Hand-over after the visit to a purchasing group of regional water utilities.

Their workshops refurbish household water meters. They want a four-axis table-top SCARA robot arm to pick the meters, turn them and press the registers on. With our other customers, plan for 800 arms a year, as a middle-priced product. The tender compares written figures, so each must be provable at acceptance.

- Reach 350 mm, vertical stroke 200 mm. Work starts 160 mm from the column's axis. Racks stand up to 140° either side of straight ahead.
- Payload 5.5 kg with gripper. The tool also presses down with 343 N for half a second in each 6 s cycle.
- Top speeds: 720°/s at shoulder and elbow, 1,100 mm/s vertically, 2,400°/s in roll.
- The tool face comes down to 60 mm above the table or lower. The guard's roof is at 800 mm.
- Mass 25 kg at most.
- Their tables have four M10 threads on a 120 mm square, and two 6 mm dowels 120 mm apart, 40 mm ahead of its centre.
- Their grippers use the screw pattern of ISO 9409-1-50-4-M6, a 6 mm dowel on the same circle and a 41.15 mm spigot.
- Our drive cabinet stays: 200 V motors, 24 V, and a 35-contact plug, MIL-DTL-5015 shell 28.
- The gripper needs ten signal wires and four 4 mm air hoses, with outlets on the outer arm. Nothing may hang outside between base and outer arm.
- When power is cut, the load must not drop, and a fitter must be able to free the tool by hand. In a runaway, shoulder and elbow must stop within 20° of their working range.
- Dry indoor rooms, IP20.
- The utilities' own fitters replace worn wiring with hand tools, with the arm on its table.

We build small robots. The tooling budget carries one large tool, and a few fitters assemble at benches.

The designer's answer:

## What the meter bench asks of each axis

The vertical axis lifts 5.5 kg and about 1 kg of its own shaft: 6.5 x 9.81 = 64 N. Pressing asks for 343 N, which tips the shoulder with up to 343 x 0.35 = 120 N m.

The 350 mm reach is split into 125 and 225 mm. Equal links of 175 mm would fold closer, but the outer link has to hold the elbow drive, two motors and the tool shaft in a row. The roll drive's carrier ends 114 mm from the elbow, the stroke motor's plate is 60 long and the nut housing's radius is 44.5: 218.5 mm in all. With the elbow at 145°, the tool's axis comes within 142 mm of the column's.

## Four choices

| Question | Taken | Weighed | Why it loses |
|---|---|---|---|
| Shoulder and elbow drive | 76 mm frameless motor, 50:1 strain wave reducer | Direct drive | Torque grows with D²L. At 104 mm diameter, 110 N m needs about 590 mm of motor. Even with all 320 mm under the shoulder's output face used, the arm would rise by 270 and the top of its tool shaft from 683 to 953, through the guard's roof |
| Place of the elbow motor | On the outer link | In the base, with a shaft up the shoulder | The wiring fills the shoulder's centre |
| Lift and roll | One ball screw spline shaft, two turning nuts | Roll motor on a vertical slide | That motor's cable would travel 200 mm with every stroke |
| Wiring at the joints | Along the axes, twisting | Twist length of 290 mm at the elbow, for the hoses' sake | It raises the crown by 144 mm on the fastest link. I keep 146 mm and test the hoses |

## One drive module, used twice

The module stands output up in the base and output down under the hood. Each gives 0.9 x 50 x 0.8 = 36 N m rated and 2.8 x 50 x 0.8 = 112 N m peak, taken as 110. At full speed the loaded arm and the motor's rotor hold an estimated 154 J about the shoulder, so its inertia is 2 x 154 / 12.57² = 1.95 kg m². It gains 110 / 1.95 = 56 rad/s² and reaches 720°/s in 0.22 s, if the motor keeps its peak torque up to 6,000 rpm, which its maker must confirm.

Eight M6 screws on a 48 mm circle join each output to the inner link. The pressing moment puts 4 x 120 / (8 x 0.048) = 1.25 kN on the worst one. The reducer's supplier has to confirm its crossed roller bearing for this moment.

## One shaft that lifts and turns

The 16 mm shaft has a 16 mm lead.

- **Stroke:** 200 W motor, belt 40 to 48 teeth. 0.64 x 1.2 x 2π / 0.016 x 0.9 = 271 N rated, about 800 N peak. The 343 N press is above the rating, but lasts only 0.5 s in 6; with the weight held in between, the effective load is √((343² x 0.5 + 64² x 5.5) / 6) = 116 N.
- **Roll:** 100 W motor, stages of 20 to 60 and 20 to 64 teeth, 9.6:1. 0.32 x 9.6 x 0.92 = 2.8 N m rated. Pressing puts 343 x 0.016 / 2π = 0.87 N m on it.

The price is coupling: the stroke motor must follow every roll, or the shaft climbs one lead a turn. Both nuts also need a brake, or the load screws the shaft down. It puts 0.16 N m on each nut. The brakes hold 1.3 x 1.2 = 1.56 N m and 0.32 x 9.6 = 3 N m there. A button on the crown asks the cabinet to release them. Without 24 V, a release box that comes with each arm does it: the cabinet is switched off, and the box is plugged in where the cabinet's plug was. While its spring-return button is held, sixteen AA cells, renewed every year, give the two brakes their 24 V and 0.55 A. The box also shorts both motors' windings, so that a freed load only creeps; how fast is to be measured on the first arm. With the crown's button this is missed: the cabinet would have to short the windings whenever motor power is off, and whether its amplifiers can do so has to be worked out. Until then the load must be held before that button is pressed. Should a belt break it would fall, so the tool must be propped first.

## Stopping a runaway

Pads 1° beyond each range take light touches. Behind them metal gives way.

- **Shoulder:** a steel ring with one tooth slips under eight M5 screws. At the least friction, 8 x 8 kN x 2 faces x 0.13 x 48 mm = 800 N m. Over the slots' 9° that takes 125 J of the 154; the rest dents the lug.
- **Elbow:** a stainless bar across a 34 mm gap bends at 8 x 112 mm³ x 450 MPa / 34 mm = 12 kN. Over 7.4 mm it takes the 88 J.

A motor still driving with 110 N m adds about 17 J at the shoulder and 10 J at the elbow; ring and bar have to be recalculated with that.

Pads and bar are then renewed, and the joint is overhauled.

## Pieces at 800 a year

The one large tool goes to the hood. The large metal pieces are sand cast, which needs only patterns and cores.

| Pieces | Material | Process | What it asks of the shape |
|---|---|---|---|
| Base, inner link, outer frame | Aluminium A356 | Sand cast, milled | 6 mm base wall; an 11 mm high ledge in the frame feeds the screw posts as they freeze |
| Neck, motor housings and caps, nut housing | Aluminium 6061-T6 | Turned, drilled | Seats in line with the axis |
| Rotor shafts, stop ring | 42CrMo4 | Turned, milled, hardened | Ground tracks for the shaft seals |
| Wire tubes | Stainless 420 | Turned, hardened, ground | Smooth seal track |
| Panel, tray, strap and connector plates | Steel DC01 | Laser cut, bent where needed | 1.5 mm sheet, 3 mm panel |
| Motor plates, roll carrier | Aluminium 6061-T6 | Laser cut, bored | Slots for belt tension |
| Made pulleys | Aluminium 6061-T6 | Turned from toothed bar | No rims of their own; each belt is guided at its small pulley |
| Hood | ABS V0 | Injection moulded | 3 mm wall, leaning flanks |
| Tool flange, collars | Steel C45 | Turned, slit | Clamp screws |

Reducers, motors, encoders, bearings, belts, ball screw spline and sockets are bought.

## Wiring through the axes

The trunk holds 16 wires, nine screened pairs and four hoses, about 13 mm across. It runs in 18.3 mm mouths through both hollow drives and is tied at four places. It twists 155° in 270 mm at the shoulder and 145° in 146 mm at the elbow: 575 and 990° a metre. For hoses of this size I would normally stay under 500, so soft polyurethane is used and its life must be proved.

## Assembly and service

Both drive modules are built first. The outer link is built up on the bench, with belts tensioned. Then come base, neck, shoulder drive, inner link, outer link, trunk, rear panel, covers and hood, and last the collars and tool flange.

The trunk has plugs at both ends. With the hood, the inner link's two hatches and the rear panel open, it is drawn through the joints; one plug housing goes on afterwards. The interface board comes out with the rear panel.

## Check against the brief

| Target | Verdict |
|---|---|
| Reach 350, stroke 200 mm | Met: 125 + 225 mm; 210 mm between the bumpers, 5 mm kept free at each end |
| Work from 160 mm; racks to 140° | Met: 142 mm; ±155° |
| 5.5 kg; 343 N press | Drives and brakes suffice; reducer bearing to be confirmed, sideways bending of the shaft to be worked out and tested |
| 720°/s | Missed on paper: 6,000 rpm at the reducer's input, about 7% over the usual limit with grease. It needs a reducer rated for 6,000 rpm that also carries the 110 N m peak; none is chosen yet |
| 1,100 mm/s; 2,400°/s | To be tested: stroke motor at 4,950 rpm, 5,430 if roll adds to it; roll motor at 3,840. First the suppliers have to confirm these speeds, and 4,525 rpm for the screw nut |
| Tool face down to 60 mm | Met: 46 mm |
| Under 800 mm | Met: 683 mm at the upper stop |
| 25 kg | Met by estimate, 20 kg; first arm to be weighed |
| Table, gripper and cabinet interfaces | Met in size: 120 mm square, dowels 120 apart and 40 ahead; M6 and 6 mm dowel on a 50 mm circle, 41.15 mm seat; 35-contact shell 28. Its wiring has to be compared with the cabinet's |
| Gripper lines inside | Met in layout; hose life to be tested |
| No drop | Met while the belts are whole: two brakes |
| Tool freed by hand | Met with the button while only motor power is cut, but the load sinks unless it is held; met on paper with the release box, which is still to be drawn and tried, if the 24 V is off too |
| Runaway within 20° | To be tested; about 14° estimated without the motor's drive, to be recalculated with it |
| IP20 | Open at the nose: IP20 also asks that a 12 mm test finger touch no dangerous moving part, and with the shaft down it reaches the turning nut, whose end lies 39 - 32 = 7 mm inside. Whether that smooth end counts as dangerous has to be settled. The larger probe is kept out on paper: beside the shaft, the hood's ring leaves (39.5 - 16) / 2 = 11.75 mm and the nose (40 - 16) / 2 = 12 mm, so the 12.5 mm probe stays out. A ring of 42 mm bore would leave 13 mm and let it in, down to the turning nut; a sleeve guards the belts. Whether the moulded hood holds the ring true enough for the shaft's 38 mm collar to pass, with 0.75 mm all round, is to be checked |
| Wiring replaced on the table | To be tried with a fitter: the tie in the base is reached only through the 62 mm wide rear opening |
| Middle price; 800 a year by a few fitters | Not costed; cost and assembly hours have to be worked out |
| Figures provable at acceptance | Open: a way to measure each has to be laid down |

Shoulder and elbow have no brakes, so the arm can be pushed aside by hand with the power off. Roll has no hard stop. Both brakes hold through belts, so any broken belt would let the load fall. Until a test has shown their life, the manual has all three belts renewed every year; it also has the tool lowered or propped before hands go under it. With the shaft down, a full-speed swing of the shoulder pulls 5.5 x 12.57² x 0.35 = 304 N sideways on some 280 mm of free length, and 5.5 x (12.57² x 0.125 + 25.14² x 0.225) = 891 N if the elbow turns as fast the same way. So fast swings are made with it raised; the speed that the shaft bears at each height has to be worked out before release.

Three things are not in the model below yet: a reducer for 6,000 rpm, windings that are shorted when the crown's button frees the brakes, and the release box, of which only the contacts are set. All three hold up its release.

design.py (build123d, millimetres) builds the pieces and their assembly, and ends with product, the parts list, where each made piece names the folder of its shop programs. Its other words: bodies: what moves as one, the first standing still; joins: how the copies of a body hold; joints: a tree, each at 0 in the pose drawn; stops: copies that meet at the end of a range; loops: pins that close a linkage; couples: gears, screws, belts and cables; order: each copy with the way it comes from, and how far; show: about six seconds of the product at work; stands: false if it is held, hung or bolted down; mounted: what a wall, door or bench holds; part_of: the larger machine; carries: the load of its use; yearly: how many are made in a year; spec: the ratings, loads, sizes and flows of such a product; drives: what moves each axis; tools: tool points with their payload; unit: two parts of one bought reducer or screw; harnesses: wires and cables with their ends, holds and runs, cut to length. Part 1 of 4:

FILE: design.py
"""Four-axis table-top SCARA robot: 350 mm reach, 200 mm stroke, harness inside the joints."""

import functools
import math
from typing import NamedTuple

from build123d import *


UP, DOWN, BACK, FRONT, LEFT, RIGHT = (0, 0, 1), (0, 0, -1), (-1, 0, 0), (1, 0, 0), (0, 1, 0), (0, -1, 0)
PITCH = {2.5: 0.45, 3: 0.5, 4: 0.7, 5: 0.8, 6: 1, 8: 1.25, 10: 1.5}  # ISO 261, coarse
CLEAR = {2.5: 2.7, 3: 3.4, 4: 4.5, 5: 5.5, 6: 6.6}  # ISO 273
CLINCH = {3: (4.2, 6.3, 1.5), 4: (5.4, 7.9, 2)}  # hole, body and height of a self-clinching nut
SLIP, FLOAT, NIP = 0.03, 0.025, 0.015  # off a shaft that slides in, onto a bearing's G7 seat, off its N7 seat


class Holes(NamedTuple):
    """Like holes: their mouths, the way out of them, size, depth, kind, and a counterbore as (diameter, depth)."""
    spots: list
    out: tuple
    d: float
    depth: float
    kind: str = "drilled"
    through: bool = True
    sink: tuple = None


def ring(pcd, count, z, start=0, centre=(0, 0)):
    """Spots evenly round a pitch circle."""
    return [polar(pcd / 2, start + 360 * k / count, z, centre) for k in range(count)]


def polar(r, angle, z, centre=(0, 0)):
    return (centre[0] + r * math.cos(math.radians(angle)), centre[1] + r * math.sin(math.radians(angle)), z)


def level(spots, z):
    """The same spots at another height."""
    return [(s[0], s[1], z) for s in spots]


def tip_d(teeth, pitch):
    """Outside diameter of a pulley for a GT belt."""
    return round(teeth * pitch / math.pi - 0.254 * pitch, 2)


def centres(length, teeth_a, teeth_b, pitch):
    """Distance between two pulleys at which a belt of that pitch length is taut."""
    free = length - (teeth_a + teeth_b) * pitch / 2
    step = (teeth_a - teeth_b) * pitch / math.pi
    return round((free + math.sqrt(free ** 2 - 2 * step ** 2)) / 4, 1)


# Axes and pose
INNER_L, OUTER_L = 125, 225
SHOULDER_Z, ELBOW_RISE = 320, 35  # J1's output face over the table, J2's over J1's
J1_POSE, J2_POSE = 46, -54
J1_RANGE, J2_RANGE, J4_RANGE = 155, 145, 360
STROKE, OVERRUN = 200, 5
TOOL_Z = 246  # flange face over the table, quill raised
ELBOW, NOSE = (INNER_L, 0), (OUTER_L, 0)

# Turned outlines are lists of (diameter, z), with a chamfer as third and a radius as fourth entry.

# Drive module of J1 and J2; z runs from the output face toward the encoder
RATIO = 50
OUTPUT_D, OUTPUT_PCD, REDUCER_D, FLANGE_D, FLANGE_PCD, RING_PILOT = 62, 48, 86, 107, 96, 67
FLANGE_Z, RING_Z, MOTOR_Z, SEAT_Z, CAP_Z, CAP_TOP = 28, 36, 46, 54, 108, 115
HOUSING_D, STATOR_D, ROTOR_BORE, JOURNAL_D, BEARING_D, BEARING_W, SEAL_D = 87, 76, 38, 35, 47, 7, 42
GENERATOR_BORE, GENERATOR_Z, GENERATOR_TOP, SEAL_Z = 32, 33, 49, 51
FRONT_BEARING_Z, REAR_BEARING_Z, STATOR_Z, STACK, ROTOR_Z, SHAFT_TOP = 57, 104.5, 71, 28, 70, 127
STATOR_BORE, END_TURNS = 49, (51, 72, 6)  # the end turns' bore, diameter and height
CAP_SPIGOT, SPRING_TOP, JOURNAL = 106, 113, JOURNAL_D + 0.01  # the front bearing is fixed; the rear one floats on a wave spring
SNAP_GROOVE, SNAP_RING = (33.7, 1.6), (38.3, 1.5, 3)  # snap ring WR 35: the groove's diameter and width; the ring's outside, thickness and gap
SNAP_Z = FRONT_BEARING_Z - SNAP_RING[1]  # it keeps the shaft in the front bearing against the wave generator's thrust
SHAFT_BORE, TUBE_D, TUBE_BORE, TUBE_L, TUBE_SEAT, TUBE_FLANGE, TUBE_SEAL_D = 23, 22, 18.5, 134.5, 24, 32, 28
CONE_Z, LEAD_IN = 47, 3  # lead-in cones for both lip seals; the wave generator seats on the shaft's
GENERATOR_KEY, KEY_Z = (4, 10), 40
POWER_SOCKET, ENCODER_SOCKET, ENCODER_TOP = polar(31, 320, 120), polar(21, 270, 133), SHAFT_TOP  # the tube seal's dry side lies outside the encoder
ENCODER_PILOT, DISC_Z, DISC_HUB, DISC_SEAT = 46, 116.5, 40, GENERATOR_BORE - 0.015  # the case is centred on a spigot of the cap; a shoulder of the shaft sets the reading gap
DISC_TAPS = [Holes([polar(DISC_HUB / 2, a, DISC_Z + 2.6)], polar(1, a, 0), 3, (DISC_HUB - GENERATOR_BORE) / 2 + 0.2, "tapped") for a in (90, 180)]
OUTPUT_TAPS = Holes(ring(OUTPUT_PCD, 8, 0, 22.5), DOWN, 6, 12, "tapped", False)
OUTPUT_DOWEL = Holes(ring(OUTPUT_PCD, 1, 0, 90), DOWN, 5, 7, "reamed", False)
FLANGE_HOLES = Holes(ring(FLANGE_PCD, 8, SEAT_Z, 22.5), UP, CLEAR[5], SEAT_Z - FLANGE_Z)
RING_TAPS = Holes(ring(FLANGE_PCD, 4, MOTOR_Z), UP, 4, MOTOR_Z - RING_Z, "tapped")
HOUSING = [(RING_PILOT + 4, MOTOR_Z), (FLANGE_D, MOTOR_Z, 0.5), (FLANGE_D, SEAT_Z, 0.5), (HOUSING_D - SLIP, SEAT_Z), (HOUSING_D - SLIP, CAP_Z, 0.5),
           (STATOR_D, CAP_Z, 0.5), (STATOR_D, STATOR_Z), (STATOR_D - 2, STATOR_Z), (STATOR_D - 2, FRONT_BEARING_Z + BEARING_W),
           (BEARING_D + FLOAT, FRONT_BEARING_Z + BEARING_W, 0.5), (BEARING_D + FLOAT, FRONT_BEARING_Z), (40.5, FRONT_BEARING_Z), (40.5, SEAL_Z + 4), (SEAL_D, SEAL_Z + 4),
           (SEAL_D, SEAL_Z, 0.5), (RING_PILOT, SEAL_Z), (RING_PILOT, MOTOR_Z + 1.2, 0.3), (RING_PILOT + 4, MOTOR_Z + 1.2)]
HOUSING_HOLES = FLANGE_HOLES._replace(depth=SEAT_Z - MOTOR_Z)
HOUSING_SINKS = Holes(level(RING_TAPS.spots, SEAT_Z), UP, CLEAR[4], SEAT_Z - MOTOR_Z, sink=(7.5, 4.5))
CAP_TAPS = Holes(ring(STATOR_D + 5, 6, CAP_Z, 30), UP, 2.5, 6.5, "tapped", False)
CAP = [(BEARING_D + FLOAT, CAP_SPIGOT, 0.5), (STATOR_D - SLIP, CAP_SPIGOT, 0.4), (STATOR_D - SLIP, CAP_Z), (HOUSING_D - 0.2, CAP_Z), (HOUSING_D - 0.2, CAP_TOP, 0.4),
       (ENCODER_PILOT - SLIP, CAP_TOP), (ENCODER_PILOT - SLIP, DISC_Z, 0.3), (SEAL_D, DISC_Z), (SEAL_D, CAP_TOP), (SEAL_D - 2, CAP_TOP), (SEAL_D - 2, SPRING_TOP), (BEARING_D + FLOAT, SPRING_TOP)]
CAP_HOLES = Holes(level(CAP_TAPS.spots, CAP_TOP), UP, CLEAR[2.5], CAP_TOP - CAP_Z)
CAP_WINDOW = Holes(level([POWER_SOCKET], CAP_TOP), UP, 12, CAP_TOP - CAP_SPIGOT)
ENCODER_TAPS = Holes(ring(62, 2, CAP_TOP, 45), UP, 3, CAP_WINDOW.depth, "tapped")
POST_TAPS = Holes([polar(33, a, CAP_TOP) for a in (0, 105, 255)], UP, 4, CAP_WINDOW.depth, "tapped")
SHAFT = [(SHAFT_BORE, GENERATOR_Z), (GENERATOR_BORE - SLIP, GENERATOR_Z, 0.4), (GENERATOR_BORE - SLIP, CONE_Z), (JOURNAL, CONE_Z + LEAD_IN),
         (JOURNAL, FRONT_BEARING_Z + BEARING_W), (38.5, FRONT_BEARING_Z + BEARING_W), (38.5, ROTOR_Z - 3), (42, ROTOR_Z - 3, 0.4), (42, ROTOR_Z, 0.4),
         (ROTOR_BORE - 0.05, ROTOR_Z), (ROTOR_BORE - 0.05, REAR_BEARING_Z, 0.4), (JOURNAL, REAR_BEARING_Z), (JOURNAL, CAP_TOP - 1),
         (JOURNAL_D - 0.8, DISC_Z), (DISC_SEAT, DISC_Z), (DISC_SEAT, SHAFT_TOP, 0.4),
         (TUBE_SEAL_D, SHAFT_TOP, 0.4), (TUBE_SEAL_D, SHAFT_TOP - 4), (SHAFT_BORE, SHAFT_TOP - 4)]
SHAFT_TAPS = Holes(ring((GENERATOR_BORE + SHAFT_BORE) / 2, 4, GENERATOR_Z, 45), DOWN, 2.5, 5, "tapped", False)
WASHER_D, WASHER_T = 44, 2
TUBE_NECK, TUBE_BEAD = 20.1, 21.3  # the cap's set screws stand in a neck behind a bead; both are smaller than the seal's track
TUBE_END = [(TUBE_D, SHAFT_TOP), (TUBE_NECK, SHAFT_TOP + LEAD_IN), (TUBE_NECK, TUBE_L - 1.8), (TUBE_BEAD, TUBE_L - 1.2), (TUBE_BEAD, TUBE_L - 0.7)]
TUBE = [(TUBE_BORE, 0, 0, 1), (TUBE_FLANGE - 0.2, 0, 0.3), (TUBE_FLANGE - 0.2, 2.5), (TUBE_SEAT - SLIP, 2.5), (TUBE_SEAT - SLIP, 20), (TUBE_D, 22),
        *TUBE_END, (TUBE_BEAD - 0.8, TUBE_L), (TUBE_BORE, TUBE_L)]
GUIDE_BORE, GUIDE_D, GUIDE_Z, GUIDE_TOP = 18.3, 34, SHAFT_TOP + 1, TUBE_L + 3.5  # nylon mouths keep the harness off the tube's ends; this one also covers the shaft's end
TUBE_CAP = [(TUBE_BEAD + 0.2, GUIDE_Z, 0.3), (GUIDE_D, GUIDE_Z, 0.3), (GUIDE_D, GUIDE_TOP, 0, 2), (GUIDE_BORE, GUIDE_TOP, 0, 3), (GUIDE_BORE, TUBE_L), (TUBE_BEAD + 0.2, TUBE_L)]
GUIDE_TAPS = [Holes([polar(GUIDE_D / 2, a, TUBE_L - 3)], polar(1, a, 0), 3, (GUIDE_D - TUBE_BEAD) / 2 + 0.2, "tapped") for a in (0, 180)]

# Hard stops. At 720 degrees a second with 5.5 kg, J1 brings 154 J and J2 88 J; 49 J of each are in the motor's rotor.
# The urethane pads take a push by hand, or an overrun at the 250 mm/s of manual mode (0.5 and 0.7 J). In a runaway they bottom, and then
# J1's stop ring slips under its screws: 8 x 8 kN x 2 dry faces x 0.13 to 0.2 x 48 mm = 800 to 1230 N m, so 17 to 26 kN at the tooth. It takes 154 J in
#   7 to 9 degrees; at the least friction 28 J are left at the slots' ends, for the pad and a dent of under 1 mm in the lug.
#   At 26 kN the tooth has 790 MPa (40 HRC, yields at 1100), and the lug 85 MPa of shear (bears 180).
# J2's stop bar bends between its cheeks: 8 x 112 mm3 x 450 MPa / 34 mm = 12 kN over 7.4 mm, 16 kN at the end. The M8 stop screw shears at 27 kN.
# The arm stands within 14 degrees of its range. Pads and bar are then renewed, the ring is set back, and the joint is overhauled.
STOP_MARGIN = 1  # degrees from the end of a range to the pad

# J1 stop block: a ring round the reducer, with a padded tooth at the rear; all eight flange screws clamp it, in sunk arc slots
STOP_R, STOP_D, STOP_FOOT, STOP_RIM, STOP_TOP, STOP_ROOT_R = FLANGE_PCD / 2, 113, 6, 11, 24, 1
STOP_SLIP, STOP_POCKET_W = 9, 9  # degrees each way, and the room for a screw's head
STOP_RING = [(REDUCER_D + 0.4, 0, 0.3), (STOP_D, 0, 0.3), (STOP_D, STOP_RIM, 0.3), (FLANGE_D - 1.5, STOP_RIM), (FLANGE_D - 1.5, STOP_TOP, 0.3), (REDUCER_D + 0.4, STOP_TOP, 0.3)]
STOP_HOLES = Holes(level(FLANGE_HOLES.spots, STOP_FOOT), UP, CLEAR[5], STOP_FOOT)
PAD_L, PAD_W, PAD_H, PAD_NOSE, PAD_ANGLE = 7, 8, 12, (3, 3.5), 11.3  # the nose as (length, width); the angle from the tooth's middle to the pad's

# Round cover: over the shoulder, under the elbow and under the base
COVER_D, COVER_T, COVER_PCD, HATCH_D = 102, 2, 90, 78
RECESS_D = COVER_D + 1

# Base
FOOT, FOOT_T, FOOT_R, FOOT_PITCH = 144, 13, 12, 120
BASE_H, BASE_WALL, BASE_FLOOR, BASE_ROOF, PANEL_X = 258, 6, 13, 14, -110
COLUMN = [(0, 66.5, 51), (BASE_H, 58, 46)]  # z, radius of the column, half width of the box behind it
BLEND, BOX_R, ROOF_R, FOOT_FILLET = 40, 9, 8, 5
FLOOR_RECESS = 5
WINDOW_W, WINDOW_H, WINDOW_Z, WINDOW_R = 62, 208, 128, 10
SPOT_D, SPOT_Z = 18.5, FOOT_T - 1.5
FOOT_HOLES = Holes(ring(FOOT_PITCH * math.sqrt(2), 4, SPOT_Z, 45), UP, 12, FOOT_T)
FOOT_BOLT_L = SPOT_Z + 1.6  # the thread that is in the table is left off
FOOT_DOWELS = Holes([(40, y, 0) for y in (-FOOT_PITCH / 2, FOOT_PITCH / 2)], DOWN, 6, FOOT_T, "reamed")
BASE_TAPS = Holes(level(FLANGE_HOLES.spots, BASE_H), UP, 5, BASE_ROOF, "tapped")
FLOOR_TAPS = Holes(ring(COVER_PCD, 3, FLOOR_RECESS), DOWN, 4, BASE_FLOOR - FLOOR_RECESS, "tapped")
PANEL_TAPS = Holes([(PANEL_X, y, WINDOW_Z + z) for y in (-36, 36) for z in (-100, 0, 100)], BACK, 4, 9, "tapped")
EARTH_BOSS, EARTH_FLAT = (20, -84, 215), 16  # a boss under the roof as (diameter, x, lower end), and the height of the bare flat milled across it
BASE_EARTH = Holes([(EARTH_BOSS[1] - 6, 0, EARTH_BOSS[2] + 7)], BACK, 4, 8, "tapped", False)
NECK_D, NECK_TOP = 142, 303
NECK = [(HOUSING_D, BASE_H, 0.5), (2 * COLUMN[1][1], BASE_H), (2 * COLUMN[1][1], 265, 0, 8), (NECK_D, 275, 0, 3), (NECK_D, 291, 0, 14), (122, NECK_TOP, 0, 3),
        (STOP_D + 1, NECK_TOP, 0.5), (STOP_D + 1, SHOULDER_Z - RING_Z), (FLANGE_D + 2, SHOULDER_Z - RING_Z, 0.5), (FLANGE_D + 2, SHOULDER_Z - SEAT_Z), (HOUSING_D, SHOULDER_Z - SEAT_Z, 0.8)]

# Rear panel, its sockets as (y, z), and the board tray that comes out with it
PANEL_W, PANEL_H, PANEL_T = 84, 232, 3
MAIN_SOCKET, USER_INLET = (50.8, 39.7, 44.4, 41.3), (35, 27, 28.6, 25.4)  # flange, hole pitch, barrel, rear shell: MIL-DTL-5015 shells 28 and 18
USER_SOCKET = (33.3, 27, 28.6, 27)  # MIL-DTL-26482 shell 18, on the hood
SOCKET_PLAY = 0.4  # a cut-out is so much larger than the barrel
MAIN_L, INLET_L, USER_L = 23.6, 22, 13
MAIN_CONTACTS, INLET_CONTACTS, USER_CONTACTS = [(29, 18), (19, 11), (9.5, 5), (0, 1)], [(15, 8), (5, 2)], [(15, 8), (6, 3)]  # pitch circle and count
MAIN_AT, USER_AT, EARTH_AT = (0, 196), (-13, 114), [(18, 40), (-20, 150)]  # one stud earths the panel, the other the user wires' screens
LUG_T, SERRATED_T, EARTH_NUT_H = 0.8, 0.5, 3.2  # the serrated washers are drawn pressed flat, without their teeth
AIR_AT = [(y, z) for z in (72, 44) for y in (-22, -4)]
AIR_D = 8
SHEET_T, BEND_R = 1.5, 1.5
TRAY_Y, TRAY_X, TRAY_Z, TRAY_LIP, TRAY_TAB_Y, TRAY_WEB_X = 24, -19, (58, 170), 7, -28, -27
TRAY_SCREWS, TRAY_TIE = [(14, 78), (14, 152)], (-16, 71)
TIE_SLOT, TIE_PITCH, TIE_BAND, TIE_LAND = (6, 3), 11, (3.6, 1), 6  # a sheet ends so far beyond its tie
TRUNK_D, SLEEVE_D, SLEEVE_L = 13, 16, 18  # under each tie the trunk lies in a rubber sleeve, which reaches past the sheet's edge
BOARD_T = 1.6
INTERFACE, INTERFACE_AT = (76, 62), (-65, 136)  # size, and middle as (x, z)
INTERFACE_HOLES, HOLDER_HOLES = [(x, y) for x in (-33, 33) for y in (-26, 26)], [(-23.25, -8), (23.25, -20)]

# Strap plate on the base's floor: it holds the harness on J1's axis
STRAP_T, STRAP_W, STRAP_X, STRAP_TIE_Z = SHEET_T, 36, (SLEEVE_D / 2, 52), 48
STRAP_TOP = STRAP_TIE_Z + TIE_LAND
STRAP_HOLES = Holes([(45, y, FLOOR_RECESS) for y in (-11, 11)], DOWN, CLEAR[4], BASE_FLOOR - FLOOR_RECESS + 1, sink=(7.5, 4.2))

# Inner link; z from J1's output face
LINK_BOTTOM, LINK_TOP, LINK_PARTING, SKIRT_D, SKIRT_Z = -2, 36, 2, 116, -16
LINK = [(LINK_BOTTOM, 0, 61.8, INNER_L, 57.8), (LINK_PARTING, 0, 62, INNER_L, 58), (LINK_TOP, 0, 61, INNER_L, 57)]  # z, then x and radius of each end
RELIEF_D, RELIEF_Z = 144, LINK_TOP - 1.5  # the top is faced round the elbow, under the outer link
LINK_ROOM = (5, 30, 55, 51)  # floor, ceiling and both radii
LINK_PAD, LINK_BOSS_D, LINK_BOSS_TOP, CABLE_HOLE = 8, 80, 38, 28
SKIRT_BORE, SKIRT_DEPTH, STOP_SLOT_W, STOP_ANGLE = 89, 13, 11, J1_RANGE + STOP_MARGIN + PAD_ANGLE - 2
SHOULDER_HOLES = Holes(OUTPUT_TAPS.spots, DOWN, CLEAR[6], LINK_PAD)
ELBOW_HOLES = Holes(ring(OUTPUT_PCD, 8, ELBOW_RISE, 22.5, ELBOW), UP, CLEAR[6], LINK_PAD)
SHOULDER_DOWEL = Holes(OUTPUT_DOWEL.spots, DOWN, 5.03, LINK_PAD, "reamed")
ELBOW_DOWEL = SHOULDER_DOWEL._replace(spots=ring(OUTPUT_PCD, 1, ELBOW_RISE, 90, ELBOW), out=UP)
TOP_COVER_TAPS = Holes(ring(COVER_PCD, 3, LINK_TOP - COVER_T, 180), UP, 4, 8, "tapped")
LOW_COVER_TAPS = Holes(ring(COVER_PCD, 3, LINK_BOTTOM + COVER_T, 0, ELBOW), DOWN, 4, 8, "tapped")
STOP_AT = (49, 34)
STOP_TAPS = Holes([(STOP_AT[0], side * STOP_AT[1], LINK_TOP) for side in (-1, 1)], UP, 8, 22, "tapped", False)
SUPPORT_TAPS = Holes([polar(34, a, LINK_PAD) for a in (-45, 45)], UP, 4, LINK_PAD - SKIRT_Z - SKIRT_DEPTH, "tapped")
LINK_EARTH = SUPPORT_TAPS._replace(spots=[polar(34, 90, LINK_PAD)])
SUPPORT_T, SUPPORT_RISE, SUPPORT_TIE = SHEET_T, 3, 33  # the harness is tied at the crest of its bend, under the hatch
LINK_BUSH = [(GUIDE_BORE, 0), (CABLE_HOLE - 0.1, 0, 0.4), (CABLE_HOLE - 0.1, LINK_PAD, 0.3), (24, LINK_PAD, 0, 1.5), (GUIDE_BORE, 3, 0, 8)]

# Outer link; z from J2's output face
CAST_STOCK = 3  # on the frame's posts and seats, before milling
SEAM, LIP_TOP, DECK, FRAME_BOTTOM, NOSE_BOTTOM, NOSE_BLEND = 84, 94, 50, 4.5, -39, 12
TUB = [(11, 0, 40, OUTER_L, 34), (16, 0, 50, OUTER_L, 43), (25, 0, 57, OUTER_L, 49), (39, 0, 61, OUTER_L, 52.5), (54, 0, 62.4, OUTER_L, 53.6),
       (69, 0, 63.4, OUTER_L, 54.4), (SEAM, 0, 64, OUTER_L, 55)]
TUB_ROOM = [(16, 0, 37, OUTER_L, 31), (20, 0, 45, OUTER_L, 38), (28, 0, 51.5, OUTER_L, 43.5), (42, 0, 55.5, OUTER_L, 46), (56, 0, 56.6, OUTER_L, 46.7),
            (70, 0, 56.9, OUTER_L, 47), (SEAM, 0, 57.1, OUTER_L, 47.2), (LIP_TOP + 4, 0, 57.3, OUTER_L, 47.4)]
LEDGE, LEDGE_R = [(TUB_ROOM[0][0], 0, 40, OUTER_L, 34.5), (27, 0, 41, OUTER_L, 35.5)], 3  # the feed ledge's foot and top, and its edge's radius
DECK_SWEEP = (30, 53.7, OUTER_L, 45.8)
LIP = (0, 59.8, OUTER_L, 50.1)
ELBOW_BOSS = [(0, FRAME_BOTTOM), (110, FRAME_BOTTOM, 0, 2), (117, 24), (117, 34), (0, 34)]
NOSE_CONE = [(0, NOSE_BOTTOM), (48, NOSE_BOTTOM), (70, -25, 0, 20), (82, 24), (0, 24)]
STOP_RIB, RIB_Z = (44, 126, 34), 4  # start, end and width of the rib that holds the J2 stop bar, and its underside
STOP_BAR, BAR_SPAN, BAR_SEAT, BAR_PAD = (74, 8, 7), 34, 10, (20, 4, 7)  # the bar lies in a groove and spans a gap in the rib, with a pad on each side
STRIKE_X = round(polar(math.dist(STOP_AT, ELBOW), math.degrees(math.atan2(STOP_AT[1], STOP_AT[0] - INNER_L)) - J2_RANGE - STOP_MARGIN, 0)[0])  # a stop screw as it meets its pad
BAR_HOLE = Holes([(STOP_BAR[0] / 2 - 5, 0, -STOP_BAR[2] / 2)], DOWN, CLEAR[3], STOP_BAR[2], sink=(6, 3.2))
BAR_TAP = Holes([(STRIKE_X + BAR_HOLE.spots[0][0], 0, BAR_SEAT)], DOWN, 3, TUB_ROOM[0][0] - BAR_SEAT, "tapped")
DIMPLE_D, DIMPLE_X, DIMPLE_Y, DIMPLE_Z = 20, 158, 52.5, 47
HOOD_WALL, HOOD_EDGE = 3, 12
HOOD = [(SEAM, 0, 64, OUTER_L, 55), (137, 4, 61, OUTER_L, 44), (190, 15, 55, OUTER_L, 22)]
CROWN = [(-70, 165), (0, 182), (45, 184), (95, 181), (145, 171), (190, 157), (225, 145), (290, 118)]  # (x, z) along the hood's ridge
CROWN_FALL = (70, 8)  # so far out, the crown lies so much lower
WELL_D, WELL_Z, WELL_HOLE = 52, 138, 46
GUARD_Z, GUARD_BORE, GUARD_D = 88, 45, 49  # a sleeve under the well keeps fingers and grease off the belts
RING_BORE = 39.5  # passes the 38 mm collar, and leaves less than the 12.5 mm probe beside the quill
QUILL_RING = [(RING_BORE, -3, 0.4), (WELL_HOLE - 0.2, -3, 0.5), (WELL_HOLE - 0.2, 0), (50, 0), (50, 2, 0.6), (RING_BORE, 2, 0.6)]
HOOD_SCREW_X, HOOD_SCREW_Z, HOOD_PAD_D = (35, 188), SEAM + 5, 40

# Ball screw spline and what is clamped on it; z on the quill from the flange face
QUILL_D, QUILL_BORE, LEAD, QUILL_END, QUILL_TOP, GROOVE_R, GROOVE_DEPTH = 16, 11, 16, 14, 432, 1.6, 1
BALL_TRACK = QUILL_D / 2 + GROOVE_R - GROOVE_DEPTH
NUT_D, NUT_FLANGE, NUT_PCD, NUT_FLANGE_T, NUT_RING_L = 48, 64, 56, 6, 21
NUT_FLANGE_HOLES = Holes(ring(NUT_PCD, 6, 0), DOWN, CLEAR[4], NUT_FLANGE_T)
SPLINE_NUT, SCREW_NUT = (36, 50, 28), (32, 40, 25)  # diameter, length and pulley's screw circle
BALL_RETURN, RETURN_PEG = (28, 4), (11, 3, 3)  # diameter and height; the peg's place from the axis, diameter and length
NUT_NOSE, SPLINE_SEAT, SCREW_SEAT, NOSE_BORE = 10, 2, 62, 40
COLLAR_D, COLLAR_H, BUMPER_D, BUMPER_BORE, BUMPER_H, SLIT, CLAMP_X = 38, 16, 37, QUILL_D - 0.4, 10, 1.5, 12.5
CLIP_GROOVE, CLIP_ROOM, CLIP_SINK = (15.2, 1.1), 24, 2.7  # a DIN 471 ring backs the top collar against a falling quill
COLLAR = [(QUILL_D, 0, 0.4), (COLLAR_D, 0, 0.8), (COLLAR_D, COLLAR_H, 0.8), (CLIP_ROOM, COLLAR_H, 0.3), (CLIP_ROOM, COLLAR_H - CLIP_SINK), (QUILL_D, COLLAR_H - CLIP_SINK)]
TOOL_D, TOOL_T, HUB_D, TOOL_H, TOOL_SLIT_Z = 63, 8, 40, 46, 23
TOOL_FLANGE = [(41.15, 0, 0.4), (TOOL_D, 0, 0.6), (TOOL_D, TOOL_T, 0.8), (HUB_D, TOOL_T, 0, 1.5), (HUB_D, TOOL_H, 0.8), (QUILL_D, TOOL_H, 0.5),
               (QUILL_D, QUILL_END), (QUILL_BORE, QUILL_END), (QUILL_BORE, 4, 0.5), (41.15, 4)]
TOOL_TAPS = Holes(ring(50, 4, 0, 45), DOWN, 6, TOOL_T, "tapped")  # ISO 9409-1-50-4-M6
TOOL_DOWEL = Holes(ring(50, 1, 0), DOWN, 6, TOOL_T, "reamed")
TOOL_EARTH = Holes(ring(50, 1, 0, 180), DOWN, 3, TOOL_T, "tapped")
SAW_D, SAW_AT = 50, (26, 40)  # the saw that slits the hub, and its middle as (x, z)
TOOL_CLAMP_Z, CLAMP_SEAT, BALL_D, BALL_Z = (29.5, 40), 6, 3, 19
BALL_TAP = Holes([(-HUB_D / 2, 0, BALL_Z)], BACK, 4, (HUB_D - QUILL_D) / 2 + 0.5, "tapped")

# Belts as (pitch length, teeth of the driver, teeth of the driven, pitch)
STROKE_BELT, FIRST_BELT, ROLL_BELT = (291, 40, 48, 3), (216, 20, 60, 3), (411, 20, 64, 3)
LOW_BELT_Z, LOW_BELT_W, HIGH_BELT_Z, HIGH_BELT_W, BELT_PLAY = 19.5, 15, 38, 9, 0.5
J3_AT = polar(centres(*STROKE_BELT), 177, 0, NOSE)[:2]  # off the middle: its shaft hangs in the roll belt's loop, 5 clear of the teeth
IDLER_AT = polar(centres(*ROLL_BELT), 173.6, 0, NOSE)[:2]
J4_AT = polar(centres(*FIRST_BELT), 265, 0, IDLER_AT)[:2]
GT_GROOVE = (1.16, 0.86, 1.53, 0.25)  # 3GT: depth, and radii of bottom, flank and tip
TEETH_Z, TEETH_TOP, RIM_T = HIGH_BELT_Z - BELT_PLAY, HIGH_BELT_Z + HIGH_BELT_W + BELT_PLAY, 1.5
PINION_Z, PINION_TOP = LOW_BELT_Z - BELT_PLAY, LOW_BELT_Z + LOW_BELT_W + BELT_PLAY
SPLINE_TOP, SCREW_BOTTOM = SPLINE_SEAT + NUT_FLANGE_T + NUT_NOSE, SCREW_SEAT - NUT_NOSE

# Servo motors as (square, pilot, screw circle, screw, screws, flange, body, shaft, shaft length)
J3_SERVO, J4_SERVO = (60, 50, 70, 5, 4, 6.5, 56, 14, 30), (40, 30, 46, 4, 2, 5, 50, 8, 25)
BRAKE_L, ENCODER_L = 26, 17
PLATE_T = 6
PLATE_TOP = DECK + PLATE_T
J3_PLATE_T = 10  # the pulley's clamp hub lies inside it
J3_FACE, J4_FACE = DECK + J3_PLATE_T, PLATE_TOP + PLATE_T

# Pulleys and the J4 intermediate shaft, at their heights in the outer link
# Four pulleys are turned from 3GT pulley bar; their outlines pass clear of its teeth.
ROLL_BAR, PINION_BAR, SCREW_BAR, IDLER_BAR = (math.ceil(tip_d(teeth, 3)) for teeth in (ROLL_BELT[2], ROLL_BELT[1], STROKE_BELT[2], FIRST_BELT[2]))
PULLEY_GRIP = 11
ROLL_PULLEY = [(SPLINE_NUT[0], SPLINE_TOP - 2, 0.4), (ROLL_BAR, SPLINE_TOP - 2), (ROLL_BAR, PINION_TOP), (18, PINION_TOP, 0.4), (18, SPLINE_TOP), (SPLINE_NUT[0], SPLINE_TOP)]
ROLL_PULLEY_HOLES = Holes(ring(SPLINE_NUT[2], 6, PINION_TOP, 30), UP, CLEAR[3], PINION_TOP - SPLINE_TOP, sink=(6.2, PINION_TOP - SPLINE_TOP - PULLEY_GRIP))
SCREW_PULLEY = [(17, TEETH_Z), (SCREW_BAR, TEETH_Z), (SCREW_BAR, TEETH_TOP), (38, TEETH_TOP), (38, SCREW_BOTTOM + 2, 0.4), (SCREW_NUT[0], SCREW_BOTTOM + 2, 0.4),
                (SCREW_NUT[0], SCREW_BOTTOM), (17, SCREW_BOTTOM)]
SCREW_PULLEY_HOLES = Holes(ring(SCREW_NUT[2], 6, TEETH_Z, 30), DOWN, CLEAR[3], SCREW_BOTTOM - TEETH_Z, sink=(6.2, SCREW_BOTTOM - TEETH_Z - PULLEY_GRIP))
# The motors take flanged stock pulleys with a clamp hub, as (hub diameter, hub's top, screw from the axis).
# Their M3 screws at 2 N m hold 5.5 and 3.2 N m, against peaks of 1.9 and 0.95; J3, which carries the load, is keyed as well.
J3_HUB, J4_HUB, HUB_SLIT, HUB_SCREW_DROP, HUB_SEAT = (30, J3_FACE - 3, 10), (22, J4_FACE - 4, 6.5), 0.8, 3.6, 2.5
J3_KEY, J3_KEY_Z = (5, 14), 44  # in a closed seat, wholly inside the pulley
IDLER_D, IDLER_BEARING, IDLER_BEARING_Z, IDLER_TOP, IDLER_KEY, IDLER_KEY_Z = 10, (10, 26, 8), (51, 65), 73, (3, 12), (27, 43)
IDLER_SHAFT = [(0, PINION_Z - RIM_T), (22, PINION_Z - RIM_T), (22, PINION_Z - 0.4), (19.5, PINION_Z), (IDLER_D - 0.01, PINION_Z, 0, 0.3),
               (IDLER_D - 0.01, IDLER_TOP - 0.3, 0.5), (0, IDLER_TOP - 0.3)]  # its head is the roll belt's lower rim
IDLER_PINION = [(IDLER_D, PINION_Z, 0.5), (PINION_BAR, PINION_Z), (PINION_BAR, PINION_TOP), (IDLER_D, PINION_TOP, 0.5)]
IDLER_END_TAP = Holes([(0, 0, IDLER_TOP - 0.3)], UP, 6, 12, "tapped", False)
IDLER_PULLEY = [(IDLER_D, PINION_TOP, 0.6), (24, PINION_TOP, 0.5), (24, TEETH_Z), (IDLER_BAR, TEETH_Z), (IDLER_BAR, TEETH_TOP), (20, TEETH_TOP), (13.6, IDLER_BEARING_Z[0]),
                (IDLER_D, IDLER_BEARING_Z[0], 0.3)]
IDLER_GAP = IDLER_BEARING_Z[1] - IDLER_BEARING_Z[0] - IDLER_BEARING[2]
IDLER_SPACER = [(IDLER_D + 0.2, 0), (13, 0), (13, IDLER_GAP), (IDLER_D + 0.2, IDLER_GAP)]
IDLER_SEAT, IDLER_FLANGE, IDLER_FLAT, IDLER_PCD, IDLER_BORE = 32, 47, 19, 39, IDLER_BEARING[1] - NIP
IDLER_HOUSING = [(IDLER_BORE, IDLER_BEARING_Z[0], 0.4), (IDLER_SEAT - SLIP, IDLER_BEARING_Z[0], 0.5), (IDLER_SEAT - SLIP, PLATE_TOP), (IDLER_FLANGE, PLATE_TOP, 0.3), (IDLER_FLANGE, PLATE_TOP + 4, 0.4),
                 (IDLER_SEAT, PLATE_TOP + 4), (IDLER_SEAT, IDLER_TOP, 0.4), (IDLER_BORE, IDLER_TOP, 0.4), (IDLER_BORE, IDLER_BEARING_Z[1]), (22, IDLER_BEARING_Z[1]),
                 (22, IDLER_BEARING_Z[0] + IDLER_BEARING[2]), (IDLER_BORE, IDLER_BEARING_Z[0] + IDLER_BEARING[2])]
IDLER_ROOMS = [(IDLER_BAR + 6.5, TEETH_Z - 2.5), (30, PINION_Z - RIM_T - 2)]  # milled into the frame round the first belt and the shaft's head, as (diameter, floor)
IDLER_HOLES = Holes(ring(IDLER_PCD, 3, PLATE_TOP + 4, 90), UP, CLEAR[3], 4)

# Plates on the frame's posts
SLOT_TRAVEL, CARRIER_TRAVEL = 4, 2  # the roll belt slips onto an unflanged pulley, and needs 0.8 of take-up
CARRIER_POSTS = [(x, y) for x in (53, 107) for y in (-44, 44)]
J3_POSTS = [(J3_AT[0] + x, y) for x in (-21, 21) for y in (-41, 41)]
NUT_POSTS = [polar(40, a, 0)[:2] for a in (-100, -35, 35, 100)]
DECK_TAPS = Holes(level(CARRIER_POSTS + J3_POSTS + [(OUTER_L + x, y) for x, y in NUT_POSTS], DECK), UP, 4, 11, "tapped", False)
# Two dowels, reamed in the set-up that bores each nut's seat, put the screw nut on the spline nut's axis.
DECK_DOWELS = Holes([polar(40, a, DECK, NOSE) for a in (-68, 68)], UP, 4, 8, "reamed", False)
REDUCER_TAPS = Holes(level(FLANGE_HOLES.spots, FLANGE_Z), UP, 5, 11, "tapped", False)
SPLINE_TAPS = Holes(ring(NUT_PCD, 6, SPLINE_SEAT, 0, NOSE), UP, 4, 8, "tapped", False)
# The housing is a cap over the screw nut's flange, which is screwed to it from below; its bore takes the nut's ground body.
NUT_HOUSING_FOOT, NUT_HOUSING_SEAT, NUT_HOUSING_TOP = DECK + 14, SCREW_SEAT + NUT_FLANGE_T, SCREW_SEAT + NUT_RING_L - 1
NUT_HOUSING = [(NUT_FLANGE + 1, DECK, 0.5), (89, DECK, 0.5), (89, NUT_HOUSING_FOOT, 0.5), (72, NUT_HOUSING_FOOT), (72, NUT_HOUSING_TOP, 0.5),
               (NUT_D, NUT_HOUSING_TOP, 0.5), (NUT_D, NUT_HOUSING_SEAT, 0.5), (NUT_FLANGE + 1, NUT_HOUSING_SEAT)]
NUT_HOUSING_HOLES = Holes(level(NUT_POSTS, NUT_HOUSING_FOOT), UP, CLEAR[4], NUT_HOUSING_FOOT - DECK)
NUT_HOUSING_DOWELS = Holes([(x - OUTER_L, y, NUT_HOUSING_FOOT) for x, y, _ in DECK_DOWELS.spots], UP, 4.02, NUT_HOUSING_FOOT - DECK, "reamed")
NUT_HOUSING_TAPS = Holes(ring(NUT_PCD, 6, NUT_HOUSING_TOP), UP, 4, NUT_HOUSING_TOP - NUT_HOUSING_SEAT, "tapped")
J3_PLATE, CARRIER_X, CARRIER_W, J4_EARS = (60, 94), (45, 114), 99, 26
J3_TAPS = Holes(ring(J3_SERVO[2], 4, J3_PLATE_T, 45), UP, 5, J3_PLATE_T, "tapped")
J4_TAPS = Holes(ring(J4_SERVO[2], 2, PLATE_T, 45), UP, 4, PLATE_T, "tapped")
STATUS, STATUS_AT, STATUS_Z = (54, 44), (84, 18), PLATE_TOP + 25
STATUS_HOLES = [(x, y) for y in (-18, 18) for x in (-23, 23)]
CARRIER_M3 = Holes(ring(IDLER_PCD, 3, PLATE_T, 90, IDLER_AT) + [(STATUS_AT[0] + x, STATUS_AT[1] + y, PLATE_T) for x, y in STATUS_HOLES], UP, 3, PLATE_T, "tapped")
CARRIER_M4 = Holes([(J4_AT[0] + x, J4_AT[1], PLATE_T) for x in (-J4_EARS, J4_EARS)], UP, 4, PLATE_T, "tapped")
CARRIER_EARTH = CARRIER_M4._replace(spots=[(72, 44, PLATE_T)])

# Connector plate under the hood's crown, and what stands on it
POST_L, SOCKET_RISE = 55, 10
TOP_DECK = CAP_TOP + POST_L + SHEET_T
LOW_DECK, STEP_X, DECK_X, DECK_Y, LOW_DECK_W = TOP_DECK - 13, -22, (-38, 52), (-39, 38), 50
TOP_SOCKET, BUTTON_AT, LAMP_AT = (14, -20), (43, -12), (-11, 6)
TOP_TIE, TONGUE_ANGLE, TONGUE_W = 70, 22, 22  # the harness leaves J2's axis in one plane, and is tied so far out on a tongue
BUTTON_D, LAMP_D = 8, 6
TOP_AIR = [(-31, y) for y in (-18, -6, 6, 18)]
TOP_SCREWS, TOP_SCREW_SEAT = [(-13, -21), (42, -32)], TOP_DECK + 4


# Features that many pieces share

def half_section(outline):
    """The half section of a turned outline, in the XZ plane."""
    with BuildSketch(Plane.XZ) as section:
        with BuildLine():
            Polyline([(d / 2, z) for d, z, *_ in outline], close=True)
        make_face()
        for d, z, *corner in outline:
            if corner:
                vertex = section.vertices().sort_by_distance((d / 2, z, 0))[0]
                chamfer(vertex, corner[0]) if corner[0] else fillet(vertex, corner[1])
    return section.sketch


def turned(outline, at=(0, 0), mode=Mode.ADD):
    revolve(Pos(*at) * half_section(outline), Axis((*at, 0), UP), mode=mode)


def disc(d, z0, z1, at=(0, 0), bore=0, mode=Mode.ADD):
    turned([(bore, z0), (d, z0), (d, z1), (bore, z1)], at[:2], mode)


def cone(d, z0, z1, at=(0, 0), draft=2, mode=Mode.ADD):
    """A boss or pocket of diameter d at z1, that widens toward z0."""
    wide = d + 2 * abs(z1 - z0) * math.tan(math.radians(draft))
    turned([(0, z0), (wide, z0), (d, z1), (0, z1)], at[:2], mode)


def block(size, at, mode=Mode.ADD, turn=0):
    with Locations(at):
        Box(*size, rotation=(0, 0, turn), mode=mode)


def seats(holes, lift=0):
    """A place at the mouth of each hole, or so far outside it, with z pointing out."""
    return [Plane(Vector(spot) + Vector(holes.out) * lift, z_dir=holes.out).location for spot in holes.spots]


def drill(*patterns):
    """Cuts holes; the core hole goes on for three pitches under a blind thread, and for 1.5 under a blind reamed hole."""
    inward = (Align.CENTER, Align.CENTER, Align.MAX)
    for holes in patterns:
        with Locations(*seats(holes)):
            Cylinder(holes.d / 2, holes.depth, align=inward, mode=Mode.SUBTRACT)
            if holes.kind == "tapped" and not holes.through:
                Cylinder((holes.d - PITCH[holes.d]) / 2, holes.depth + 3 * PITCH[holes.d], align=inward, mode=Mode.SUBTRACT)
            if holes.kind == "reamed" and not holes.through:
                Cylinder(holes.d / 2 - 0.1, holes.depth + 1.5, align=inward, mode=Mode.SUBTRACT)
            if holes.sink:
                Cylinder(holes.sink[0] / 2, holes.sink[1], align=inward, mode=Mode.SUBTRACT)


def egg(z, rear_x, rear_r, nose_x, nose_r):
    """A link's plan at height z: two round ends and their tangents."""
    lean = math.degrees(math.acos((rear_r - nose_r) / (nose_x - rear_x)))
    rear, nose = ([polar(r, a, 0, (x, 0)) for a in (lean, -lean)] for x, r in ((rear_x, rear_r), (nose_x, nose_r)))
    with BuildSketch(Plane.XY.offset(z)) as plan:
        with BuildLine():
            ThreePointArc(rear[0], (rear_x - rear_r, 0), rear[1])
            Line(rear[1], nose[1])
            ThreePointArc(nose[1], (nose_x + nose_r, 0), nose[0])
            Line(nose[0], rear[0])
        make_face()
    return plan.sketch


def pulley_bar(teeth):
    """The section of 3GT pulley bar: each groove is a bottom arc, two flank arcs and two tip radii, all tangent."""
    depth, bottom_r, flank_r, tip_r = GT_GROOVE
    r = tip_d(teeth, 3) / 2

    def centre(from_axis, other, from_other, side):
        turn = math.acos((from_axis ** 2 + other.length ** 2 - from_other ** 2) / (2 * from_axis * other.length))
        return other.normalized().rotate(Axis.Z, side * math.degrees(turn)) * from_axis

    bottom = Vector(r - depth + bottom_r, 0)
    side = centre(r, bottom, flank_r - bottom_r, -1)
    tip = centre(r - tip_r, side, flank_r + tip_r, 1)
    half = [side + (bottom - side).normalized() * flank_r, side + (tip - side).normalized() * flank_r, tip.normalized() * r]
    corners = [*(Vector(p.X, -p.Y) for p in half[::-1]), *half]
    corners.append(corners[0].rotate(Axis.Z, 360 / teeth))
    with BuildSketch() as section:
        with BuildLine(mode=Mode.PRIVATE) as pitch:
            for a, b, radius in zip(corners, corners[1:], (-tip_r, flank_r, bottom_r, flank_r, -tip_r, -r)):
                RadiusArc(a, b, radius)
        make_face([edge.rotate(Axis.Z, 360 * (k + 0.5) / teeth) for k in range(teeth) for edge in pitch.edges()])
    return section.sketch


def toothed(teeth, outline):
    """A length of pulley bar, turned to an outline."""
    extrude(pulley_bar(teeth), max(z for _, z, *_ in outline) + 1, dir=UP)
    turned(outline, mode=Mode.INTERSECT)


def key_seat(key, shaft_d, z):
    """DIN 6885 seat for a key (width, length) on the +x side of a shaft."""
    with BuildSketch(Plane.YZ.offset(shaft_d / 2 - 0.6 * key[0])) as seat:
        with Locations((0, z)):
            SlotOverall(key[1], key[0], rotation=90)
    extrude(seat.sketch, key[0], mode=Mode.SUBTRACT)


def clamp_holes(heights):
    """Screw holes across the slit of a clamp hub: the counterbored side and the tapped side."""
    return (Holes([(CLAMP_X, -HUB_D / 2, z) for z in heights], RIGHT, CLEAR[4], HUB_D / 2, through=False, sink=(7.5, HUB_D / 2 - CLAMP_SEAT)),
            Holes([(CLAMP_X, 17.5, z) for z in heights], LEFT, 4, 17.5, "tapped"))


def socket_spots(socket, at):
    """The four screws of a square-flanged socket."""
    return [(at[0] + u * socket[1] / 2, at[1] + v * socket[1] / 2) for u in (-1, 1) for v in (-1, 1)]


# Base

def keyhole(z, inset, rear_x):
    """The base's plan at height z, so far inside its skin: the round column, blended into the box."""
    (_, r0, w0), (_, r1, w1) = COLUMN
    r, w = (a + (b - a) * z / BASE_H - inset for a, b in ((r0, r1), (w0, w1)))
    with BuildSketch(Plane.XY.offset(z)) as plan:
        with BuildLine():
            x = -math.sqrt(r * r - w * w)
            ThreePointArc((x, -w), (r, 0), (x, w))
            Polyline((x, w), (rear_x, w), (rear_x, -w), (x, -w))
        make_face()
        fillet(plan.vertices().group_by(Axis.X)[1], BLEND + inset)
        fillet(plan.vertices().group_by(Axis.X)[0], BOX_R - inset / 2)
    return plan.sketch


def base_skin(stock=0):
    """The outside of the base casting, with stock under the foot and on the top."""
    top = BASE_H - 2
    with BuildPart() as skin:
        loft([keyhole(-stock, 0, PANEL_X - 5.8), keyhole(top, 0, PANEL_X - 1.2)], ruled=True)
        fillet(skin.edges().group_by(Axis.Z)[-1], ROOF_R)
        cone(2 * COLUMN[1][1] - 1 - stock / 15, top - ROOF_R - 1, BASE_H + stock)
        with BuildSketch(Plane.XY.offset(FOOT_T)):
            RectangleRounded(FOOT - 1, FOOT - 1, FOOT_R - 0.5)
        with BuildSketch(Plane.XY.offset(-stock)):
            RectangleRounded(FOOT, FOOT, FOOT_R)
        loft(ruled=True)
        on_foot = skin.edges().filter_by_position(Axis.Z, FOOT_T - 0.01, FOOT_T + 0.01)
        fillet([edge for edge in on_foot if keyhole(FOOT_T, 0, PANEL_X).distance_to(edge @ 0.5) < 0.2], FOOT_FILLET)
    return skin.part


def base_room():
    """The hollow of the base, round the earth boss"""
    with BuildPart() as room:
        loft([keyhole(z, BASE_WALL, PANEL_X + 8) for z in (BASE_FLOOR, BASE_H - BASE_ROOF)], ruled=True)
        fillet(room.edges().group_by(Axis.Z)[0] + room.edges().group_by(Axis.Z)[-1], 4)
        d, x, lower_end = EARTH_BOSS
        cone(d, BASE_H, lower_end, (x, 0), mode=Mode.SUBTRACT)
        fillet(room.edges(Select.LAST).group_by(Axis.Z)[-1], 2.5)
    return room.part


def base_window(x, inset=0):
    with BuildSketch(Plane.YZ.offset(x)) as window:
        with Locations((0, WINDOW_Z)):
            RectangleRounded(WINDOW_W - 2 * inset, WINDOW_H - 2 * inset, WINDOW_R)
    return window.sketch

def make_base():
    with BuildPart() as base:
        add(base_skin())
        split(bisect_by=Plane.YZ.offset(PANEL_X))
        add(base_room(), mode=Mode.SUBTRACT)
        extrude(base_window(PANEL_X), 12, mode=Mode.SUBTRACT)
        turned([(0, BASE_H - BASE_ROOF - 1), (HOUSING_D, BASE_H - BASE_ROOF - 1), (HOUSING_D, BASE_H - 0.5), (HOUSING_D + 1, BASE_H), (0, BASE_H)], mode=Mode.SUBTRACT)
        disc(HATCH_D, 0, BASE_FLOOR + 1, mode=Mode.SUBTRACT)
        disc(RECESS_D, 0, FLOOR_RECESS, mode=Mode.SUBTRACT)
        for spot in FOOT_HOLES.spots:
            disc(SPOT_D, SPOT_Z, SPOT_Z + FOOT_FILLET + 1, spot, mode=Mode.SUBTRACT)
        with Locations(*BASE_EARTH.spots):
            Box(8, EARTH_BOSS[0], EARTH_FLAT, align=(Align.MAX, Align.CENTER, Align.CENTER), mode=Mode.SUBTRACT)
        drill(FOOT_HOLES, FOOT_DOWELS, BASE_TAPS, FLOOR_TAPS, STRAP_HOLES, PANEL_TAPS, BASE_EARTH)
    return base.part


def make_neck():
    with BuildPart() as neck:
        turned(NECK)
        drill(NECK_HOLES)
    return neck.part


NECK_HOLES = Holes(level(FLANGE_HOLES.spots, BASE_H), DOWN, CLEAR[5], SHOULDER_Z - SEAT_Z - BASE_H)
PANEL_M3 = Holes(level(socket_spots(MAIN_SOCKET, MAIN_AT) + socket_spots(USER_INLET, USER_AT), PANEL_T), UP, 3, PANEL_T, "tapped")


def panel_blank():
    """The rear panel as cut; its x is the base's y, its y the height."""
    with BuildSketch() as blank:
        with Locations((0, WINDOW_Z)):
            RectangleRounded(PANEL_W, PANEL_H, 5)
        for d, spots in ((MAIN_SOCKET[2] + SOCKET_PLAY, [MAIN_AT]), (USER_INLET[2] + SOCKET_PLAY, [USER_AT]), (AIR_D + 0.4, AIR_AT),
                         (CLEAR[4], [*EARTH_AT, *TRAY_SCREWS, *(s[1:] for s in PANEL_TAPS.spots)])):
            with Locations(*spots):
                Circle(d / 2, mode=Mode.SUBTRACT)
    return blank.sketch


def make_rear_panel():
    with BuildPart() as panel:
        extrude(panel_blank(), PANEL_T)
        drill(PANEL_M3)
    return panel.part


TRAY_NUTS = Holes([(PANEL_X + SHEET_T, *at) for at in TRAY_SCREWS], FRONT, CLINCH[4][0], SHEET_T)
BOARD_NUTS = Holes([(INTERFACE_AT[0] + x, TRAY_Y, INTERFACE_AT[1] + z) for x, z in INTERFACE_HOLES], LEFT, CLINCH[3][0], SHEET_T)
STRAP_NUTS = Holes(level(STRAP_HOLES.spots, BASE_FLOOR + STRAP_T), UP, CLINCH[4][0], STRAP_T)


def bent_section(plane, corners, thickness=SHEET_T):
    """The section of a bent sheet whose middle runs through these corners."""
    with BuildSketch(plane) as section:
        with BuildLine():
            FilletPolyline(*corners, radius=BEND_R + thickness / 2)
        trace(line_width=thickness)
    return section.sketch


def tie_slots(x, y, z):
    """Two slots for a cable tie, through an upright sheet."""
    with BuildSketch(Plane.YZ.offset(x)) as slots:
        with Locations((y - TIE_PITCH / 2, z), (y + TIE_PITCH / 2, z)):
            SlotOverall(*TIE_SLOT, rotation=90)
    extrude(slots.sketch, 3, both=True, mode=Mode.SUBTRACT)


def make_board_tray():
    half = SHEET_T / 2
    with BuildPart() as tray:
        corners = [(PANEL_X + half, TRAY_LIP), (PANEL_X + half, TRAY_Y - half), (TRAY_X - half, TRAY_Y - half), (TRAY_X - half, TRAY_TAB_Y)]
        extrude(bent_section(Plane.XY.offset(TRAY_Z[0]), corners), TRAY_Z[1] - TRAY_Z[0], dir=UP)
        for side, edge in ((1, Align.MIN), (-1, Align.MAX)):
            with Locations((TRAY_WEB_X, 0, TRAY_TIE[1] + side * TIE_LAND)):
                Box(20, 80, 120, align=(Align.MIN, Align.CENTER, edge), mode=Mode.SUBTRACT)
        tie_slots(TRAY_X, *TRAY_TIE)
        drill(TRAY_NUTS, BOARD_NUTS)
    return tray.part


def make_strap_plate():
    x, z = STRAP_X[0] + STRAP_T / 2, BASE_FLOOR + STRAP_T / 2
    with BuildPart() as plate:
        extrude(bent_section(Plane.XZ, [(STRAP_X[1], z), (x, z), (x, STRAP_TOP)], STRAP_T), STRAP_W / 2, both=True)
        tie_slots(x, 0, STRAP_TIE_Z)
        drill(STRAP_NUTS)
    return plate.part


def cover_blank():
    with BuildSketch() as blank:
        Circle(COVER_D / 2)
        with PolarLocations(COVER_PCD / 2, 3):
            Circle(CLEAR[4] / 2, mode=Mode.SUBTRACT)
    return blank.sketch


def make_round_cover():
    with BuildPart() as cover:
        extrude(cover_blank(), COVER_T)
    return cover.part


# Drive module

def make_motor_housing():
    with BuildPart() as housing:
        turned(HOUSING)
        drill(HOUSING_HOLES, HOUSING_SINKS, CAP_TAPS)
    return housing.part


def make_motor_cap():
    with BuildPart() as cap:
        turned(CAP)
        drill(CAP_HOLES, CAP_WINDOW, ENCODER_TAPS, POST_TAPS)
    return cap.part


def make_rotor_shaft():
    with BuildPart() as shaft:
        turned(SHAFT)
        disc(SNAP_RING[0], SNAP_Z, SNAP_Z + SNAP_GROOVE[1], bore=SNAP_GROOVE[0], mode=Mode.SUBTRACT)
        key_seat(GENERATOR_KEY, GENERATOR_BORE, KEY_Z)
        drill(SHAFT_TAPS)
    return shaft.part


def washer_blank():
    with BuildSketch() as blank:
        Circle(WASHER_D / 2)
        Circle(SHAFT_BORE / 2, mode=Mode.SUBTRACT)
        with Locations(*level(SHAFT_TAPS.spots, 0)):
            Circle(CLEAR[SHAFT_TAPS.d] / 2, mode=Mode.SUBTRACT)
    return blank.sketch


def make_generator_washer():
    with BuildPart() as washer:
        extrude(washer_blank(), WASHER_T)
    return washer.part


def make_wire_tube():
    with BuildPart() as tube:
        turned(TUBE)
    return tube.part


def make_tube_cap():
    with BuildPart() as cap:
        turned(TUBE_CAP)
        drill(*GUIDE_TAPS)
    return cap.part


def stop_arc(half_angle, width, z=0):
    """A round-ended band on the stop's circle, to both sides of the rear."""
    with BuildSketch(Plane.XY.offset(z)) as band:
        with BuildLine(mode=Mode.PRIVATE) as middle:
            CenterArc((0, 0), STOP_R, 180 - half_angle, 2 * half_angle)
        SlotArc(middle.edge(), width)
    return band.sketch


# The middle of each pad's foot, with x pointing away from the tooth
PAD_SEATS = [Pos(polar(STOP_R, 180 + side * PAD_ANGLE, STOP_TOP - PAD_H)) * Rot(0, 0, 180 + side * (PAD_ANGLE + 90)) for side in (-1, 1)]
PAD_OUTLINE = [(x, side * w / 2) for side in (-1, 1) for x, w in [(-PAD_L / 2, PAD_W), (PAD_L / 2 - PAD_NOSE[0], PAD_W), (PAD_L / 2, PAD_NOSE[1])][::-side]]


def stop_slot(inset=0):
    """The arc slot of the first flange screw."""
    return Rot(0, 0, 180 + 180 / len(STOP_HOLES.spots)) * stop_arc(STOP_SLIP, STOP_HOLES.d - 2 * inset)


def stop_pocket(inset=0):
    """The room for that screw's head, open to the ring's bore."""
    first, inner = 180 / len(STOP_HOLES.spots) - STOP_SLIP, REDUCER_D / 2 - 1
    with BuildSketch() as pocket:
        with BuildLine():
            arc = CenterArc((0, 0), STOP_R, first, 2 * STOP_SLIP)
            Polyline(arc @ 1, polar(inner, first + 2 * STOP_SLIP, 0), polar(inner, first, 0), arc @ 0)
        make_face()
        offset(amount=STOP_POCKET_W / 2 - inset)
    return pocket.sketch


def make_stop_block():
    with BuildPart() as stop:
        turned(STOP_RING)
        with BuildSketch(Plane.XY.offset(STOP_RIM)):
            Circle(STOP_D / 2)
            Rectangle(STOP_D, STOP_TOP, align=(Align.MAX, Align.CENTER), mode=Mode.SUBTRACT)
        extrude(amount=STOP_TOP, mode=Mode.SUBTRACT)
        for seat in PAD_SEATS:
            with BuildSketch(Plane(seat * Plane.XZ.location)):
                with Locations((-PAD_L / 2, STOP_RIM - seat.position.Z)):
                    RectangleRounded(STOP_TOP, STOP_TOP, STOP_ROOT_R, align=Align.MIN)
            extrude(amount=PAD_W, both=True, mode=Mode.SUBTRACT)
        for turn in PolarLocations(0, len(STOP_HOLES.spots)).local_locations:
            extrude(turn * stop_slot(), STOP_FOOT, dir=UP, mode=Mode.SUBTRACT)
            extrude(Pos(0, 0, STOP_FOOT) * turn * stop_pocket(), STOP_TOP, dir=UP, mode=Mode.SUBTRACT)
    return stop.part


def make_j1_stop_pad():
    with BuildPart() as pad:
        with BuildSketch():
            Polygon(*PAD_OUTLINE, align=None)
        extrude(amount=PAD_H)
    return pad.part


# Inner link

def link_skin(stock=0):
    """The outside of the inner link's casting, with stock on the skirt and on the elbow boss."""
    with BuildPart() as skin:
        loft([egg(*row) for row in LINK], ruled=True)
        fillet(skin.edges().group_by(Axis.Z)[-1], 8)
        fillet(skin.edges().group_by(Axis.Z)[0], 3)
        cone(SKIRT_D - 1 - stock / 15, LINK_BOTTOM + 1, SKIRT_Z - stock)
        cone(LINK_BOSS_D - stock / 15, LINK_TOP - 1, LINK_BOSS_TOP + stock, ELBOW)
    return skin.part


def link_room(stock=0):
    """The cored hollow of the inner link, round its pads and bosses"""
    floor, ceiling, rear_r, nose_r = LINK_ROOM
    with BuildPart() as room:
        extrude(egg(floor, 0, rear_r, INNER_L, nose_r), ceiling - floor)
        fillet(room.edges().filter_by(Axis.Z, reverse=True), 3)
        disc(HATCH_D - 1, floor - 1, LINK_PAD + stock, mode=Mode.SUBTRACT)
        disc(HATCH_D - 10, ELBOW_RISE - LINK_PAD - stock, ceiling + 1, ELBOW, mode=Mode.SUBTRACT)
        # the rims for the covers' screws, open where the harness passes
        for taps, centre, r in ((TOP_COVER_TAPS, (0, 0), rear_r), (LOW_COVER_TAPS, ELBOW, nose_r)):
            with BuildSketch(Plane.XY.offset(taps.spots[0][2] - taps.depth * taps.out[2])):
                with Locations(centre):
                    Circle(r + 1)
                Rectangle(INNER_L, CABLE_HOLE, align=(Align.MIN, Align.CENTER), mode=Mode.SUBTRACT)
            extrude(amount=ceiling, dir=taps.out, mode=Mode.SUBTRACT)
        with BuildSketch(Plane.XY.offset(floor - 1)):
            with Locations(*[(x, y + math.copysign(11, y)) for x, y, _ in STOP_TAPS.spots]):
                SlotCenterToCenter(22, 16, rotation=90)
        extrude(amount=ceiling, mode=Mode.SUBTRACT)
    return room.part


def pilot(d, mouth, floor, at=(0, 0)):
    """A bored seat with a lead-in."""
    way = math.copysign(0.5, floor - mouth)
    turned([(0, mouth), (d + 1, mouth), (d, mouth + way), (d, floor), (0, floor)], at, Mode.SUBTRACT)
